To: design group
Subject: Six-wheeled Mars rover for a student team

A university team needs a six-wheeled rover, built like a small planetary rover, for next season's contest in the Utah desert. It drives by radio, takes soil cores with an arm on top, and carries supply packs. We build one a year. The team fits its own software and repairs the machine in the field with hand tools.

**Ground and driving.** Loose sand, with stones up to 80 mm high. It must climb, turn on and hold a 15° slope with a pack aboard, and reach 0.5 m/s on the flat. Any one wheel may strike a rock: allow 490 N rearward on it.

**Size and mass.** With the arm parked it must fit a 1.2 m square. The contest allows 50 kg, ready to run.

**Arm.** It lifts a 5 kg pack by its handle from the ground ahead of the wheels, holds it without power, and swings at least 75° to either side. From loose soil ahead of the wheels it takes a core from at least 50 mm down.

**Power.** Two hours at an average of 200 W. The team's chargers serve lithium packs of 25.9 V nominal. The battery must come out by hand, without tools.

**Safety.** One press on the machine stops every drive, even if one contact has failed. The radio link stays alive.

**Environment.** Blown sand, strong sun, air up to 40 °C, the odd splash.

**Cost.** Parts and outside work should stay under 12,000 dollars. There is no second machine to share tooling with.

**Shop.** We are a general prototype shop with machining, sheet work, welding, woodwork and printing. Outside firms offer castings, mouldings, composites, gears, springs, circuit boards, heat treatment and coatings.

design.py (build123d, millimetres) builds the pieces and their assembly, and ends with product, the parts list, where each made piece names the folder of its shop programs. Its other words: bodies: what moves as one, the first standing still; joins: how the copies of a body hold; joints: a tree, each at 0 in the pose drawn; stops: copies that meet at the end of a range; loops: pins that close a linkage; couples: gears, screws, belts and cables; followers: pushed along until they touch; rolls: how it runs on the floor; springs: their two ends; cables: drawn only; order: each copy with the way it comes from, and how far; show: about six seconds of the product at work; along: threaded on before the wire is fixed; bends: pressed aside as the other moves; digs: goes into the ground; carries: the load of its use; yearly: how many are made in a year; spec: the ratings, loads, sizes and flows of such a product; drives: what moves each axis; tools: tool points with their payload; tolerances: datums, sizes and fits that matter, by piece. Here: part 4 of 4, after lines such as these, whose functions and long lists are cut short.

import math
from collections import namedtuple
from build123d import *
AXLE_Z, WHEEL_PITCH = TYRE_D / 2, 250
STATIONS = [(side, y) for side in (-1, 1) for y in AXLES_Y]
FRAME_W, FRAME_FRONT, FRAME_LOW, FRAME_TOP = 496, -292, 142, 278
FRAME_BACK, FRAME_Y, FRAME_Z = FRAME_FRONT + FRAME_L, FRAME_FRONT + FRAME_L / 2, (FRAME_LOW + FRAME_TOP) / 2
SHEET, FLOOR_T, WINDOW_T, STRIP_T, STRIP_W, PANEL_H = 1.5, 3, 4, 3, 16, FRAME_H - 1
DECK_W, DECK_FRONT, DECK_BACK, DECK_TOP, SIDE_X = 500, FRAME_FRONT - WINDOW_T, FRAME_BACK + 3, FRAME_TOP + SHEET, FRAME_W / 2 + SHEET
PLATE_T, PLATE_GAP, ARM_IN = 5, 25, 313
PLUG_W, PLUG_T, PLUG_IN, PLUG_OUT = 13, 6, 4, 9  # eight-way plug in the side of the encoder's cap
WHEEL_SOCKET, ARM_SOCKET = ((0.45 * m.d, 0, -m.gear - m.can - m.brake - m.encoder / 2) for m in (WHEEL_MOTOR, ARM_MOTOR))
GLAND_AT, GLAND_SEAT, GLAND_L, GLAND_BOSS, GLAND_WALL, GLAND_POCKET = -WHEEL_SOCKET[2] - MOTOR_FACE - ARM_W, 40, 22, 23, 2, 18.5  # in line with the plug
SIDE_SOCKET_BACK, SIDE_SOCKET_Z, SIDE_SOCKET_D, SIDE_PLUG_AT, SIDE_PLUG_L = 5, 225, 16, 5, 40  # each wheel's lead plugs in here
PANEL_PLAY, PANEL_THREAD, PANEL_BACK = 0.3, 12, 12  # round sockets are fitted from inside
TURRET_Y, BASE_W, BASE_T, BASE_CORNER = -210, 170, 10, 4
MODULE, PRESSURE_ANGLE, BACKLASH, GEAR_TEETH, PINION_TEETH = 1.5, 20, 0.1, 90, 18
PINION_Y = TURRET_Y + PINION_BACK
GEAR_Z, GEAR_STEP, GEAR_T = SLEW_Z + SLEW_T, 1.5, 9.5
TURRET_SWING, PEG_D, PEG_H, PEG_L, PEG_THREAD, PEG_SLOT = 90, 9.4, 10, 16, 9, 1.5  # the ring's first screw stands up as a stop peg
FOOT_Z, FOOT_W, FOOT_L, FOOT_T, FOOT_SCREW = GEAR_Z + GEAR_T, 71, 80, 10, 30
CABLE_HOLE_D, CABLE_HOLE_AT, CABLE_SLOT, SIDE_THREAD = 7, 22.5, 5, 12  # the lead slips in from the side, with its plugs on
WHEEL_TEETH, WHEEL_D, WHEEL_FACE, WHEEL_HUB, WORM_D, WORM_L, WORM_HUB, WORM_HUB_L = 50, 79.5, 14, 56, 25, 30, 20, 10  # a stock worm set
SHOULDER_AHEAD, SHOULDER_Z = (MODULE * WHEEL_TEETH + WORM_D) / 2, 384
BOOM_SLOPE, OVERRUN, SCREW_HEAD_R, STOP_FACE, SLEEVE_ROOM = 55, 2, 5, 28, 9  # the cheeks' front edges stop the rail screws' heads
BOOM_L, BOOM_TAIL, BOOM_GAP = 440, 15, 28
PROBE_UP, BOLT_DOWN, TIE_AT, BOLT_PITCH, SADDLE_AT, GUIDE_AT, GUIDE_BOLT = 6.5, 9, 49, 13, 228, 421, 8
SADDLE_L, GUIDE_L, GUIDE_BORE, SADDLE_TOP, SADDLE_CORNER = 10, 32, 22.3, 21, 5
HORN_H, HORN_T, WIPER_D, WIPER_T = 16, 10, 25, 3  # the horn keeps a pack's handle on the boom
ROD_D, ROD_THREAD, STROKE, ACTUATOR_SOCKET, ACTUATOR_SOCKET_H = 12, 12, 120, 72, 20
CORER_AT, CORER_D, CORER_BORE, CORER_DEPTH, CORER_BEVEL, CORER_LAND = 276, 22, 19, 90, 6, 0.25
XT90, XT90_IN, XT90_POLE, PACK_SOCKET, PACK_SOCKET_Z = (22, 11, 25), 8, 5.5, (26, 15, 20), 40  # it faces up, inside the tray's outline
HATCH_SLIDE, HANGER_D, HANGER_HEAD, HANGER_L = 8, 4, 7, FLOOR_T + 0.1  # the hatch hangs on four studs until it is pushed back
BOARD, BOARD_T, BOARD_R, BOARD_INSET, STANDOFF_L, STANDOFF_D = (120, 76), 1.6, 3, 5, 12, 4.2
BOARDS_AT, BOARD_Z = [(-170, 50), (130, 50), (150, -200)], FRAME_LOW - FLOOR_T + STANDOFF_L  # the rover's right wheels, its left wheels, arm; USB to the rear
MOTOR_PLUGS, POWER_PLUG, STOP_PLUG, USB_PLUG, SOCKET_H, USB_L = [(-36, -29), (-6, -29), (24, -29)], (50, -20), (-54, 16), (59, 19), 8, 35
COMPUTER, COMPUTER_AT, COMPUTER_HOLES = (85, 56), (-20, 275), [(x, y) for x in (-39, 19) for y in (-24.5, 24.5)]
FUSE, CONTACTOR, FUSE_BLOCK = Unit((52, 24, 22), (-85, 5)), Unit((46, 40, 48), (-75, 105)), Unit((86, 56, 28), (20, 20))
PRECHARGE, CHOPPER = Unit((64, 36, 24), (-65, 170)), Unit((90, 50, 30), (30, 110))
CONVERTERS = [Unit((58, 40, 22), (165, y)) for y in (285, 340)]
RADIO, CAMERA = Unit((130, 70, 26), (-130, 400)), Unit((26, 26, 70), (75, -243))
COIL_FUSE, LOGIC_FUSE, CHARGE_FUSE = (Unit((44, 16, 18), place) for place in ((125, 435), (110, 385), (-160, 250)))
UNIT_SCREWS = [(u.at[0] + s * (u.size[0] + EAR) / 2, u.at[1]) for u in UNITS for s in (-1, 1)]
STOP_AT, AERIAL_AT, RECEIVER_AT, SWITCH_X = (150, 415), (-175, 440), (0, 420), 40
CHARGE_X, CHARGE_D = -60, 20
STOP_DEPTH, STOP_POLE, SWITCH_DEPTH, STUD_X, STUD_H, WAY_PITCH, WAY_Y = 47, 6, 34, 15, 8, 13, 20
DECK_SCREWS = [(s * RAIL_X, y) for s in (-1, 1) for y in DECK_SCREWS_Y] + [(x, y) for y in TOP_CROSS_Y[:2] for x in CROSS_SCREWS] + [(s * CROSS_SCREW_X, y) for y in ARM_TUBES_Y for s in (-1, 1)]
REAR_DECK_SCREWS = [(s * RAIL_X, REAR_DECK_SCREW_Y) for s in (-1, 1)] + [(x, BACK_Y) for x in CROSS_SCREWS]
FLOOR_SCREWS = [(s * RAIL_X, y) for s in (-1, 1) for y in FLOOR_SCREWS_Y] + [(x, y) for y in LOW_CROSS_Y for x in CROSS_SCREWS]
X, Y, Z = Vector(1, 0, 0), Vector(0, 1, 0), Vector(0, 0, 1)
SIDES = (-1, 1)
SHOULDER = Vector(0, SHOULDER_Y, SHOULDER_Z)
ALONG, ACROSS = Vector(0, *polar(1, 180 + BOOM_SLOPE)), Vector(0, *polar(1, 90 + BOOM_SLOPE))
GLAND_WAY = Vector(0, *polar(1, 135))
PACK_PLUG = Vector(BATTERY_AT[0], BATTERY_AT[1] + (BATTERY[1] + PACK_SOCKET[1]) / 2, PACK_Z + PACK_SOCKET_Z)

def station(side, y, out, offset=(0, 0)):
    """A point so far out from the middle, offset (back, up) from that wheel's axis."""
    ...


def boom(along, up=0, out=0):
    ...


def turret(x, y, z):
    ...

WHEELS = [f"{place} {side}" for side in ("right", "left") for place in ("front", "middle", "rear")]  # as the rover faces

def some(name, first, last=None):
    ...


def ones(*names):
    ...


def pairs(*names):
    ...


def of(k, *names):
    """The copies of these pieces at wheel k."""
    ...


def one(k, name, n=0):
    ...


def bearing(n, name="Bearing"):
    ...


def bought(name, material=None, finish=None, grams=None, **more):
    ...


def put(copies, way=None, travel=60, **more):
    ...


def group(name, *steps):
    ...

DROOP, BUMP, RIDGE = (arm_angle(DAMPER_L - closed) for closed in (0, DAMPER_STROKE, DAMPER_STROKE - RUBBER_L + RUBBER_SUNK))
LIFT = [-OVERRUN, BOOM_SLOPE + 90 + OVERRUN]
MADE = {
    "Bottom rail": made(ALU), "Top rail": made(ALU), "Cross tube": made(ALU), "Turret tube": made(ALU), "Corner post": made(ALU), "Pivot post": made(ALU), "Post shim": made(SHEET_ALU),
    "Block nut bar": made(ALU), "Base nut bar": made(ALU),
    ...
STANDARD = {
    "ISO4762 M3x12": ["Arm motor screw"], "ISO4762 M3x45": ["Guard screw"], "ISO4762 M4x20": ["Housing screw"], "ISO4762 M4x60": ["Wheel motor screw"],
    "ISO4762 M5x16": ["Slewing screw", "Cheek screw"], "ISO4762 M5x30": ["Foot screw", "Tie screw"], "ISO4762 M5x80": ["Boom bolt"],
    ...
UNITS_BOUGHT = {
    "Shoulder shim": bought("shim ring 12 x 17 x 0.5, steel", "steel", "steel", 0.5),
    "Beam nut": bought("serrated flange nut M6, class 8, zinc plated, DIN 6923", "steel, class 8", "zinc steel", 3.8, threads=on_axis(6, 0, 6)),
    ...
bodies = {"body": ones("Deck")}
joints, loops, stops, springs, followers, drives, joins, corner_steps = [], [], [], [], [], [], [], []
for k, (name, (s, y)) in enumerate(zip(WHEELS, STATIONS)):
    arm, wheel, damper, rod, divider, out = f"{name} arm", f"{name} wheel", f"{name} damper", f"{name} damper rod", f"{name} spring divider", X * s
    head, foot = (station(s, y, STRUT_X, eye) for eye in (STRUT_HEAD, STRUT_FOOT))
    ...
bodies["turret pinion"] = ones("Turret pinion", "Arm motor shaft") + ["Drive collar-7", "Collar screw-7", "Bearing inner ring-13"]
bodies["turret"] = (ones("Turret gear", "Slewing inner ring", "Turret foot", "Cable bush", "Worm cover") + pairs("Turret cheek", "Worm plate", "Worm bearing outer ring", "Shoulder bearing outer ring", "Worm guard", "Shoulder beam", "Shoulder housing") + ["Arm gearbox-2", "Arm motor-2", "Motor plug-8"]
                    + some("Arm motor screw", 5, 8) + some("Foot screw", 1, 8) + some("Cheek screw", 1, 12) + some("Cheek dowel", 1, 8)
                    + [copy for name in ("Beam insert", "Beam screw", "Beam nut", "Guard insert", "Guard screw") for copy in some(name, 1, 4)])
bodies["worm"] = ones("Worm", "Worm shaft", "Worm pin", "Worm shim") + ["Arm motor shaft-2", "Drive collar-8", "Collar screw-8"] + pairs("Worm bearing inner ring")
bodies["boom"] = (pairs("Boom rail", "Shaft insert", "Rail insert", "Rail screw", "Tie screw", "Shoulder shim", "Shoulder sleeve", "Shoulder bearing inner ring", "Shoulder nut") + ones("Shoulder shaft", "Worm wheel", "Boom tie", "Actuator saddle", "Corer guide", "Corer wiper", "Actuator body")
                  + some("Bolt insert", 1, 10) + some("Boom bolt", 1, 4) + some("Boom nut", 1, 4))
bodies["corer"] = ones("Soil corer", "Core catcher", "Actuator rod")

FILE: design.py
joints += [
    {"name": "turret", "type": "hinge", "on": "body", "moves": "turret", "at": turret(0, 0, GEAR_Z), "axis": Z, "range": [-TURRET_SWING, TURRET_SWING], "after": {"shoulder": BOOM_SLOPE}},
    {"name": "turret pinion", "type": "hinge", "on": "body", "moves": "turret pinion", "at": (0, PINION_Y, GEAR_Z), "axis": Z},
    {"name": "shoulder", "type": "hinge", "on": "turret", "moves": "boom", "at": SHOULDER, "axis": -X, "range": LIFT},
    {"name": "worm", "type": "hinge", "on": "turret", "moves": "worm", "at": turret(0, 0, SHOULDER_Z), "axis": Z},
    {"name": "corer", "type": "slide", "on": "boom", "moves": "corer", "at": boom(CORER_AT, PROBE_UP), "axis": ALONG, "range": [0, STROKE]}]
# The encoders count from these stops, which the drives find at a quarter of their current.
stops += [{"joint": "turret", "at": s * TURRET_SWING, "between": ones("Stop peg", "Turret gear")} for s in SIDES]
stops += [{"joint": "shoulder", "at": end, "between": ones("Rail screw", "Turret cheek")} for end in LIFT]
drives += [  # peaks at the 1.2 A limit; speeds without load
    {"joint": "turret", "by": ["Arm gearbox-1", "Arm motor shaft-1"], "rated": 14, "peak": 17, "speed": 72, "brake": True},  # 3 N m x 5 x 0.95
    {"joint": "shoulder", "by": ["Arm gearbox-2", "Arm motor shaft-2"], "rated": 50, "peak": 60, "speed": 7.2, "brake": True},  # 3 N m x 50 x 0.34; the worm also locks itself
    {"joint": "corer", "by": ones("Actuator body", "Actuator rod"), "rated": 150, "peak": 200, "speed": 10}]  # for sand and loose soil: from about 70 N the front wheels leave the ground

# The frame is TIG welded, and its outer faces are dressed flush.
joins += [[tube, rail, "weld"] for tube in some("Cross tube", 1, 4) for rail in pairs("Bottom rail")]
joins += [[tube, rail, "weld"] for tube in some("Cross tube", 5, 7) + pairs("Turret tube") for rail in pairs("Top rail")]
joins += [[f"Corner post-{n + 1}", f"{rail}-{n // 2 + 1}", "weld"] for n in range(4) for rail in ("Bottom rail", "Top rail")]
joins += [[f"Block nut bar-{n + 1}", f"Top rail-{n // 3 + 1}", "weld"] for n in range(6)] + [[f"Base nut bar-{n}", f"Turret tube-{n}", "weld"] for n in (1, 2)]
joins += [[copy, "Floor-1", "press"] for copy in some("Board standoff", 1, 12) + some("Computer standoff", 1, 4) + pairs("Hatch nut")]  # self-clinching
joins += [[copy, "Battery tray-1", "glue"] for copy in pairs("Battery pad")] + [["Deck seal-1", "Base plate-1", "glue"], ["Battery plug-1", "Battery-1", "press"]]
joins += [["Worm-1", "Worm shaft-1", "press"], ["Worm pin-1", "Worm-1", "press"], ["Corer wiper-1", "Corer guide-1", "press"], ["Core catcher-1", "Soil corer-1", "snap"]]
joins += [["Bearing inner ring-13", "Turret pinion-1", "press"], ["Bearing outer ring-13", "Pinion housing-1", "press"]]
rail_inserts = {n: [f"Shaft insert-{n}", f"Rail insert-{n}", *some("Bolt insert", 5 * n - 4, 5 * n)] for n in (1, 2)}
joins.append(["Cable bush-1", "Turret foot-1", "press"])
for n in (1, 2):
    joins += [[copy, f"Boom rail-{n}", "press"] for copy in rail_inserts[n]] + [[copy, f"Shoulder beam-{n}", "press"] for copy in some("Beam insert", 2 * n - 1, 2 * n)]
    joins += [[copy, seat, "press"] for copy, seat in zip(some("Cheek dowel", 4 * n - 3, 4 * n), 2 * ones("Turret foot") + pairs("Worm plate"))]
    joins += [[copy, f"Worm guard-{n}", "press"] for copy in some("Guard insert", 2 * n - 1, 2 * n)] + [[f"Motor plug-{n + 6}", f"Arm motor-{n}", "press"]]
    joins += [[f"Worm bearing inner ring-{n}", "Worm shaft-1", "press"], [f"Worm bearing outer ring-{n}", f"Worm plate-{n}", "press"],
              [f"Shoulder housing-{n}", f"Shoulder beam-{n}", "press"], [f"Shoulder bearing outer ring-{n}", f"Shoulder housing-{n}", "press"]]

# Every thread without a locknut, but for the plugs and the screws of deck, window and hatch, is set with medium thread-locker; the joins don't list it
# Dowels and the beam inserts' noses fix the worm's centre distance and its line to the motor; the guard is packed with grease.
# The worm box is first screwed to the foot on the bench, with its shaft running free on the motor's; the foot's four dowel holes are
# then drilled through the cheeks' pilots and reamed through both. Box and foot are parted, cleaned and kept as a marked pair.
# Side panels, rear panel and floor are bedded in neutral silicone sealant as they go on.
# The cables are laid and plugged in before the deck goes on; the order lists only the pieces
order = [
    put("Bottom rail-1"), put(some("Cross tube", 1, 4), X, 20), put("Bottom rail-2", X, 20), put(some("Corner post", 1, 4), Z, 20),
    group("top frame", put("Top rail-1"), put(some("Cross tube", 5, 7) + pairs("Turret tube"), X, 20), put("Top rail-2", X, 20), put(some("Block nut bar", 1, 6) + pairs("Base nut bar"), -Z, 20)),
    put("@top frame", Z, 20)]
for n, s in enumerate(SIDES):
    order += [
        put(some("Pivot post", 3 * n + 1, 3 * n + 3), -X * s, 30), put(some("Post shim", 3 * n + 1, 3 * n + 3), X * s, 30),
        put(some("Post screw", 6 * n + 1, 6 * n + 6), -Z, 40), put(some("Post screw", 6 * n + 13, 6 * n + 18), Z, 40),
        put(f"Side panel-{n + 1}", X * s, 20), put(some("Side screw", 7 * n + 1, 7 * n + 7) + some("Pivot boss", 3 * n + 1, 3 * n + 3), X * s, 20),
        put(some("Side socket", 3 * n + 1, 3 * n + 3), path=[-X * s * 40, -Z * 120]), put(some("Boss washer", 3 * n + 1, 3 * n + 3), -X * s, 20),
        put(some("Side socket nut", 3 * n + 1, 3 * n + 3), X * s, 20), put(some("Boss screw", 3 * n + 1, 3 * n + 3), -X * s, 45)]
order += [
    put("Rear panel-1", Y, 20), put(some("Rear screw", 1, 6) + ["Main switch-1"], Y, 50), put(pairs("Switch screw"), Y, 20), put(pairs("Switch nut"), -Y, 30),
    put("Charge socket-1", -Y, 20), put("Charge socket nut-1", Y, 20), put("Charge cap-1", Y, 15),
    group("floor", put("Floor-1"), put(some("Board standoff", 1, 12) + some("Computer standoff", 1, 4), -Z, 20), put(pairs("Hatch nut"), Z, 10), put(some("Hatch stud", 1, 4), -Z, 10),
          put(pairs("Drive board") + ones("Arm board", "Computer", "Main fuse", "Coil fuse", "Logic fuse", "Charge fuse", "Contactor", "Precharge unit", "Brake chopper", "Fuse block", "Converter 5 V", "Converter 12 V", "Radio", "Camera"), Z, 30),
          put(some("Board screw", 1, 12) + some("Computer screw", 1, 4) + some("Unit screw", 1, len(UNIT_SCREWS)), Z, 80)),
    put("@floor", -Z, 120), put(some("Floor screw", 1, len(FLOOR_SCREWS)), -Z, 20),
    put("Window-1", -Y, 20), put(pairs("Window strip"), -Y, 20), put(some("Window screw", 1, 6), -Y, 20),
    group("rear deck", put("Rear deck-1"), put(ones("Stop button body", "Stop button head", "Aerial", "Satellite receiver"), Z, 20), put(["Stop button nut-1", *some("Bulkhead nut", 7, 8)], -Z, 20), put("Stop button contacts-1", -Z, 20)),
    put("@rear deck", Z, 60), put(some("Deck screw", len(DECK_SCREWS) + 1, len(DECK_SCREWS + REAR_DECK_SCREWS)) + some("Strut block", 1, 6), Z, 20),
    put(some("Block screw", 1, 12) + some("Barrel nut", 1, 6), Z, 45),
    *corner_steps,
    group("pinion", put("Pinion housing-1"), put(bearing(13), Z, 15), put("Turret pinion-1", Z, 25), put("Drive collar-7", -Z, 20)),
    group("base", put("Base plate-1"), put(ones("Arm gearbox", "Arm motor", "Arm motor shaft"), -Z, 30), put(some("Arm motor screw", 1, 4), Z, 20), put("@pinion", Z, 25), put(pairs("Housing screw"), Z, 25), put("Collar screw-7", Y, 30),
          put(ones("Slewing outer ring", "Slewing inner ring"), Z, 30), put(some("Slewing screw", 1, 7) + ["Stop peg-1"], Z, 25), put("Deck seal-1", Z, 50), put("Motor plug-7", X, 15)),
    put("@base", Z, 140), put(some("Base screw", 1, 4), Z, 45), put("Turret gear-1", Z, 20), put("Pinion guard-1", Z, 20), put(pairs("Pinion guard screw"), Z, 25),
    group("foot", put("Turret foot-1"), put(["Arm gearbox-2", "Arm motor-2", "Arm motor shaft-2"], -Z, 30), put(some("Arm motor screw", 5, 8) + ["Cable bush-1"], Z, 20)),
    put("@foot", Z, 140), put("Motor plug-8", path=[X * 110, Z * 150]), put(some("Foot screw", 1, 8), Z, 35),
    group("worm box", put("Worm shaft-1"), put("Worm-1", Z, 55), put("Worm pin-1", Y, 25), put("Worm shim-1", Z, 15), put(bearing(1, "Worm bearing"), -Z, 45), put(bearing(2, "Worm bearing"), Z, 15), put("Worm plate-1", -Z, 45), put("Worm plate-2", Z, 15), put("Drive collar-8", -Z, 20),
          *[step for n, s in enumerate(SIDES) for step in (
              put(f"Turret cheek-{n + 1}", X * s, 20), put(some("Cheek dowel", 4 * n + 3, 4 * n + 4), X * s, 20), put(some("Cheek screw", 6 * n + 3, 6 * n + 6), X * s, 20),
              group(f"beam {n + 1}", put(f"Shoulder beam-{n + 1}"), put([f"Shoulder housing-{n + 1}", *some("Beam insert", 2 * n + 1, 2 * n + 2)], X * s, 35)), put(f"@beam {n + 1}", X * s, 20),
              put(some("Beam screw", 2 * n + 1, 2 * n + 2), X * s, 45), put(some("Beam nut", 2 * n + 1, 2 * n + 2), -X * s, 12))]),
    put("@worm box", Z, 30), put(pairs("Cheek dowel", "Cheek screw"), -X, 20), put(some("Cheek dowel", 5, 6) + some("Cheek screw", 7, 8), X, 20), put("Collar screw-8", -Y, 40),
    *[group(f"rail {n}", put(f"Boom rail-{n}"), put(rail_inserts[n], X, 25)) for n in (1, 2)],
    *[group(f"guard {n}", put(f"Worm guard-{n}"), put(some("Guard insert", 2 * n - 1, 2 * n), -Y, 15)) for n in (1, 2)],
    group("guarded wheel", put("Worm wheel-1"), put("@guard 1", -X, 20), put("@guard 2", X, 20)), group("guide", put("Corer guide-1"), put("Corer wiper-1", ALONG, 10)),
    group("boom", put(ones("Actuator body", "Actuator rod")), put("Actuator saddle-1", ALONG, 70), put("Soil corer-1", ALONG, 20), put("Core catcher-1", ALONG, 30), put("@guide", ALONG, 40),
          put("@rail 1", -X, 20), put("@guarded wheel", X, 40), put("Boom tie-1", X, 40), put("@rail 2", X, 20),
          put(some("Boom bolt", 1, 4) + ["Rail screw-2", "Tie screw-2"], X, 85), put(some("Boom nut", 1, 4) + ones("Rail screw", "Tie screw"), -X, 35)),
    put("@boom", -Y, 130), put("Shoulder shaft-1", X, 200),
    *[step for n, s in enumerate(SIDES) for step in (put(f"Shoulder sleeve-{n + 1}", X * s, 75), put(f"Shoulder shim-{n + 1}", X * s, 40), put(bearing(n + 1, "Shoulder bearing"), X * s, 40), put(f"Shoulder nut-{n + 1}", X * s, 35))],
    put("Worm cover-1", Y, 30), put(some("Guard screw", 1, 4), Y, 50),
    put("Deck-1", path=[Z * 45, Y * 58, Z * 150]), put(some("Deck screw", 1, len(DECK_SCREWS)), Z, 20),
    group("battery", put("Battery hatch-1"), put("Battery tray-1", Z, 20), put(pairs("Battery pad"), Z, 20), put("Battery-1", Z, 30), put(pairs("Battery strap"), Z, 110), put(some("Strap screw", 1, 4), Z, 110), put("Battery plug-1", Z, 15)),
    put("@battery", path=[Y * HATCH_SLIDE, -Z * 110]), put(pairs("Hatch screw"), -Z, 15)]


def lead(d, colour, *corners, body="body"):
    """A cable along these corners, each rounded to a radius of three and a half diameters."""
    points = [Vector(p) for p in corners]
    ways = [(b - a).normalized() for a, b in zip(points, points[1:])]
    through = [[body, points[0], ways[0]]]
    for point, before, after in zip(points[1:], ways, ways[1:]):
        back = 3.5 * d * math.tan(math.radians(before.get_angle(after)) / 2)
        through += [[body, point - before * back, before], [body, point + after * back, after]]
    return {"d": d, "finish": f"{colour} rubber", "through": through + [[body, points[-1], ways[-1]]]}


def arch(d, colour, start, height, *rest):
    """A cable that rises from one terminal, runs level at this height, and drops to the other."""
    return lead(d, colour, start, *[(p[0], p[1], height) for p in (tuple(start), *map(tuple, rest))], rest[-1])


def level(d, colour, start, *rest):
    """A cable that rises from a terminal to the height of a level socket, and runs into this."""
    return lead(d, colour, start, *[(p[0], p[1], rest[-1].Z) for p in (tuple(start), *rest[:-1])], rest[-1])


def stud(unit, x=0, y=0):
    return unit.at[0] + x, unit.at[1] + y, FRAME_LOW + unit.size[2] + STUD_H


def way(n, pole):
    return stud(FUSE_BLOCK, (n - 2.5) * WAY_PITCH, pole * WAY_Y)


def socket(board, place, y=0, height=SOCKET_H):
    return Vector(BOARDS_AT[board][0] - place[1] - y, BOARDS_AT[board][1] + place[0], BOARD_Z + BOARD_T + height)


def joined(*leads):
    return {**leads[0], "through": [point for part in leads for point in part["through"]]}


def loop(*points):
    return {"through": [[body, Vector(place), Vector(heading).normalized()] for body, place, heading in points]}


# Rail      Source                                                             Volts   Amps
# battery   battery, 40 A fuse, main switch                                    25.9    8 in use, 35 with every drive at its limit
# charge    rear socket, 10 A fuse, to the battery's side of the switch        29.4    8; the pack stays in the rover
# stop      3 A fuse, the stop button's first contact, pre-charge unit, coil   25.9    0.1; the contactor closes only on charged capacitors
# enable    3 A fuse, both contacts in turn, every board                       25.9    1; feeds the eight brakes and lets the bridges switch
# drives    contactor, fuse block ways 1 to 3 (15, 15, 5 A), to the boards     25.9    14, 14 and 3.6 at the limit
# chopper   way 4 (15 A); takes what braking returns when the pack is cut off  30.5    15
# logic     5 A fuse, to both converters and each board's 5 V regulator        25.9    1; stays on when the stop is pressed
# 5 V       its converter, to the computer; on by USB and header               5       5
# 12 V      its converter, to the radio                                        12      3
# The stop button's first contact feeds the second, so that either alone stops the drives and lets the brakes close.
#
# Load                                 Driver or input                                         Cable
# right wheel motors, front to rear    drive board 1, bridges 1 to 3; 2.8 A, limited to 4.6    grey, eight cores: motor 2, brake 2, encoder 4; plugged at the side panel
# left wheel motors, front to rear     drive board 2, bridges 1 to 3; 2.8 A, limited to 4.6    the same
# turret motor, brake and encoder      arm board, bridge 3; 1 A, limited to 1.2                black, eight cores
# shoulder motor, brake and encoder    arm board, bridge 2; 1 A, limited to 1.2                black, eight cores, with slack for the turret
# actuator, its encoder and switches   arm board, bridge 1; 0.8 A, limited to 1.2              black, six cores, through the turret's bore and over the shoulder
# camera, the three boards             computer's USB sockets                                  black
# satellite receiver                   computer's header                                       black
# radio and aerial                     computer's network socket                               blue; coaxial to the aerial
PACK_PLUS, PACK_MINUS = (PACK_PLUG + (s * XT90_POLE, 0, XT90[2]) for s in SIDES)
SWITCH_Y, PORT_X = FRAME_BACK + SHEET - SWITCH_DEPTH - STUD_H, COMPUTER_AT[0] + 44
SWITCH_IN, SWITCH_OUT = (Vector(SWITCH_X - s * 10, SWITCH_Y, FRAME_Z) for s in SIDES)
STOP_IN, STOP_OUT = ([Vector(STOP_AT[0] + n * STOP_POLE, STOP_AT[1] + s * 19, DECK_TOP - STOP_DEPTH + 8) for n in SIDES] for s in (1, -1))
CHARGE_PLUS, CHARGE_MINUS = (Vector(CHARGE_X + s * 4, FRAME_BACK - PANEL_BACK, FRAME_Z) for s in SIDES)
HEADER, RADIO_Y, LOW_Z = Vector(COMPUTER_AT[0] - 10, COMPUTER_AT[1] + 24.5, BOARD_Z + BOARD_T + 8), RADIO.at[1] - RADIO.size[1] / 2 - 2, FRAME_LOW + 13
END_X, MINUS = CONVERTERS[0].at[0] - CONVERTERS[0].size[0] / 2, way(5, -1)
MAIN_IN, MAIN_OUT, COIL_IN, COIL_OUT = (stud(CONTACTOR, *place) for place in ((-STUD_X, 0), (STUD_X, 0), (0, STUD_X), (0, -STUD_X)))
PRECHARGE_STUDS = [stud(PRECHARGE, (n - 2) * WAY_PITCH) for n in range(5)]  # battery side, coil, drive side, start, minus
LOGIC_PINS, ENABLE_PINS = ([socket(n, STOP_PLUG, y) for n in range(3)] for y in (1.5, -1.5))
# A cable is drawn to its terminal or socket without its lug, and without the ties that hold it to the frame
cables = [  # inside the body; the battery's leads let its plug come out below the floor
    arch(5, "red", PACK_PLUS, 247, (-150, -45), stud(FUSE, -STUD_X)),
    arch(5, "black", PACK_MINUS, 247, (-40, -75), way(0, -1)),
    level(5, "red", stud(FUSE, STUD_X), (SWITCH_IN.X, 330), SWITCH_IN),
    lead(5, "red", SWITCH_OUT, SWITCH_OUT - Y * 45, (-45, 260, 232), (*MAIN_IN[:2], 232), MAIN_IN),
    arch(5, "red", MAIN_OUT, 230, way(0, 1)),
    arch(3, "red", stud(FUSE, STUD_X), 188, (-118, 45), (-118, 200), stud(CHARGE_FUSE, STUD_X)),
    level(3, "red", stud(CHARGE_FUSE, -STUD_X), (CHARGE_PLUS.X, 400), CHARGE_PLUS),
    lead(3, "black", MINUS, (*MINUS[:2], 247), (CHARGE_MINUS.X, 385, 247), CHARGE_MINUS - Y * 35, CHARGE_MINUS),
    lead(3, "red", SWITCH_OUT, SWITCH_OUT + (0, -16, -20), (*stud(LOGIC_FUSE, -STUD_X)[:2], 185), stud(LOGIC_FUSE, -STUD_X)),
    arch(2, "red", stud(LOGIC_FUSE, -STUD_X), 178, stud(COIL_FUSE, -STUD_X)),
    lead(2, "red", stud(COIL_FUSE, STUD_X), (*stud(COIL_FUSE, STUD_X)[:2], 195), STOP_IN[0] + (0, 14, -20), STOP_IN[0] + Y * 14, STOP_IN[0]),
    lead(2, "yellow", STOP_OUT[0], STOP_OUT[0] - Y * 14, STOP_OUT[0] + (0, -14, -20), STOP_IN[1] + (0, 14, -20), STOP_IN[1] + Y * 14, STOP_IN[1]),  # from the first contact to the second, under the button
    level(2, "yellow", PRECHARGE_STUDS[3], (STOP_OUT[0].X, 330), STOP_OUT[0]),
    *[arch(2, colour, PRECHARGE_STUDS[n], 207, end) for n, (colour, end) in enumerate((("red", MAIN_IN), ("yellow", COIL_IN), ("red", MAIN_OUT)))],
    arch(2, "black", PRECHARGE_STUDS[4], 192, (64, 145), MINUS),
    arch(2, "black", COIL_OUT, 206, (-40, 0), way(0, -1)),
    level(2, "yellow", ENABLE_PINS[1], (ENABLE_PINS[1].X, 30), (STOP_OUT[1].X, 330), STOP_OUT[1]),
    arch(2, "red", stud(LOGIC_FUSE, STUD_X), 202, (98, 60), LOGIC_PINS[1]),
    *[arch(2, colour, pins[1], z, *lane, pins[n]) for colour, pins, z in (("red", LOGIC_PINS, 187), ("yellow", ENABLE_PINS, 182)) for n, lane in ((0, [(80, -30), (-150, -30)]), (2, []))],
    lead(4, "black", (END_X, CONVERTERS[0].at[1] + 12, LOW_Z), (105, CONVERTERS[0].at[1] + 12, LOW_Z), (70, 310, 185), (HEADER.X + 20, HEADER.Y, 185), HEADER + X * 20),
    lead(4, "black", (END_X, CONVERTERS[1].at[1] + 12, LOW_Z), (70, CONVERTERS[1].at[1] + 12, 147), (-60, 318, 147), (RADIO.at[0] - 20, 318, 147), (RADIO.at[0] - 20, 345, LOW_Z), (RADIO.at[0] - 20, RADIO_Y, LOW_Z)),
    lead(5, "blue", (PORT_X, COMPUTER_AT[1] + 18, 160), (80, COMPUTER_AT[1] + 18, 160), (80, 332, 160), (RADIO.at[0] + 20, 332, LOW_Z), (RADIO.at[0] + 20, RADIO_Y, LOW_Z)),
    lead(5, "black", stud(RADIO), (*RADIO.at, 220), (*AERIAL_AT, 220), (*AERIAL_AT, DECK_TOP - 12)),
    lead(4, "black", HEADER - X * 15, (HEADER.X - 15, HEADER.Y, 200), (*RECEIVER_AT, 235), (*RECEIVER_AT, DECK_TOP - 12)),
    lead(4, "black", (CAMERA.at[0], CAMERA.at[1] + CAMERA.size[1] / 2, 165), (CAMERA.at[0], -205, 165), (92, -150, 176), (92, 225, 176), (92, COMPUTER_AT[1] - 18, 164), (PORT_X, COMPUTER_AT[1] - 18, 164))]
for n, (lane, y, z) in enumerate((([(-189, 190, 169), (76, 190, 169), (76, 230, 169)], -18, 156), ([(111, 185, 168), (111, 235, 168)], 0, 156), ([(131, -60, 170), (205, -60, 170), (205, 235, 170), (100, 250, 176)], 0, 164))):
    plug, port = socket(n, USB_PLUG, height=3.5), Vector(PORT_X, COMPUTER_AT[1] + y, z)
    cables.append(lead(4, "black", plug, plug + Y * (USB_L + 5), *lane, (lane[-1][0], port.Y, z), port))
for pole, colour in ((1, "red"), (-1, "black")):
    cables += [arch(3, colour, way(n + 1, pole), z + 2 * pole, socket(n, POWER_PLUG, y=pole * 2.54)) for n, z in enumerate((217, 217, 194))]
    cables.append(arch(3, colour, way(4, pole), 205 - 3 * pole, stud(CHOPPER, -pole * STUD_X)))
    for n, converter in enumerate(CONVERTERS):
        source, inlet = stud(LOGIC_FUSE, STUD_X) if pole > 0 else MINUS, Vector(END_X, converter.at[1] - 12 + 2 * pole, LOW_Z)
        cables.append(lead(2, colour, source, (*source[:2], 190 - 4 * n), (120 + 3 * pole, inlet.Y, 190 - 4 * n), (120 + 3 * pole, inlet.Y, LOW_Z), inlet))
for k, (name, (s, y)) in enumerate(zip(WHEELS, STATIONS)):
    arm, inside = f"{name} arm", station(s, y, SIDE_X - SHEET - PANEL_BACK, (SIDE_SOCKET_BACK, SIDE_SOCKET_Z - AXLE_Z))
    lane = [(s * 215, -70), (s * 215, inside.Y)] if y < 0 else [(s * 185, inside.Y)]  # the front leads pass beside the battery and the arm board
    outside, motor = inside + X * s * (PANEL_BACK + SIDE_PLUG_AT + SIDE_PLUG_L), station(s, y, ARM_IN - GLAND_AT)
    cables += [
        level(6, "grey", socket(k // 3, MOTOR_PLUGS[k % 3]), *lane, inside),
        joined(lead(6, "grey", outside, outside + X * s * 8),
               loop(("body", station(s, y, 328, (-22, 134)), (0, -1, 0)), (arm, station(s, y, 290, (-48, 118)), (-0.8 * s, 0, -0.6)), (arm, station(s, y, 268, (-52, 70)), (-0.1 * s, 0, -1))),
               lead(6, "grey", motor + GLAND_WAY * (GLAND_SEAT + GLAND_L), motor + GLAND_WAY * (WHEEL_SOCKET[0] + PLUG_OUT), body=arm))]
YAW_PLUG, LIFT_PLUG = (Vector(ARM_SOCKET) + (PLUG_OUT, y, z) for y, z in ((PINION_Y, FRAME_TOP), (TURRET_Y, FOOT_Z)))
plugs = [socket(2, place) for place in MOTOR_PLUGS]
cables += [
    lead(5, "black", plugs[2], plugs[2] + Z * 50, (110, PINION_Y, 210), (70, PINION_Y, YAW_PLUG.Z), YAW_PLUG),
    joined(arch(5, "black", plugs[1], 250, (60, TURRET_Y, 220)), lead(5, "black", LIFT_PLUG + X * 3, LIFT_PLUG, body="turret")),  # untied: the arch pays out as the turret swings
    joined(lead(5, "black", plugs[0], plugs[0] + Z * 76, (110, -225, 236), (65, -170, 175), (0, -170, 175), (0, -170, 195)),
           lead(5, "black", turret(0, CABLE_HOLE_AT, 260), turret(0, CABLE_HOLE_AT, 335), turret(0, 27, 350), body="turret"),
           loop(("turret", turret(22, 40, 381), (1, 0.3, 1)), ("turret", turret(54, 22, 420), (-0.3, -1, 0.5)),
                ("boom", boom(58, 48) + X * 14, ALONG - ACROSS * 0.5 - X * 1.1), ("boom", boom(ACTUATOR_SOCKET, PROBE_UP + ACTUATOR_SOCKET_H), -ACROSS)))]

product = {
    "name": "Six-wheeled student Mars rover",
    "yearly": 1,
    "pieces": {**{name: {"folder": name.lower().replace(" ", "_"), **piece} for name, piece in MADE.items()}, **{name: bought(size) for size, names in STANDARD.items() for name in names}, **UNITS_BOUGHT},
    "bodies": bodies, "joins": joins, "joints": joints, "loops": loops, "stops": stops, "springs": springs, "followers": followers, "drives": drives,
    "couples": [{"follows": "turret pinion", "drive": "turret", "ratio": -GEAR_TEETH / PINION_TEETH, "between": ones("Turret pinion", "Turret gear")},
                {"follows": "worm", "drive": "shoulder", "ratio": WHEEL_TEETH, "between": ones("Worm", "Worm wheel")}],
    "rolls": {"along": -Y, "wheels": [[f"{name} wheel", one(k, "Tyre")] for k, name in enumerate(WHEELS)]},
    "tools": [{"on": "Corer guide-1", "at": boom(GUIDE_AT + GUIDE_L / 2 - HORN_T, SADDLE_TOP), "payload_kg": 5},  # a pack hung by its handle behind the horn
              {"on": "Soil corer-1", "at": boom(BOOM_L, PROBE_UP), "payload_kg": 0.04}],  # one core a trip
    "digs": ones("Soil corer", "Core catcher"),
    "bends": [of(k, "Bump rubber", "Damper body") for k in range(len(WHEELS))],
    "cables": cables,
    "order": order,
    "tolerances": {"together": [["Turret cheek", "Turret foot"]]},
    "show": [
        {"move": {"shoulder": 50}, "seconds": 0.7},
        *[{"move": {"roll": WHEEL_PITCH * (n + 1), **{f"{name} arm": RIDGE * (k % 3 == n) for k, name in enumerate(WHEELS)}}, "seconds": 0.45, "steady": True} for n in range(4)],
        {"move": {"shoulder": 0}, "seconds": 0.6}, {"move": {"corer": STROKE}, "seconds": 0.6}, {"move": {"corer": 0}, "seconds": 0.5},
        {"move": {"shoulder": 95}, "seconds": 0.9}, {"move": {"turret": 90}, "seconds": 0.8}, {"move": {"turret": -45}, "seconds": 0.9}],
    "carries": [{"on": ones("Corer guide"), "newtons": 50}],
    "spec": {"grams": 44000,
             "volts": 25.9, "watts": 200, "run_hours": 2, "loads": [{"on": "Rim-1", "newtons": 490, "way": Y}]},
}
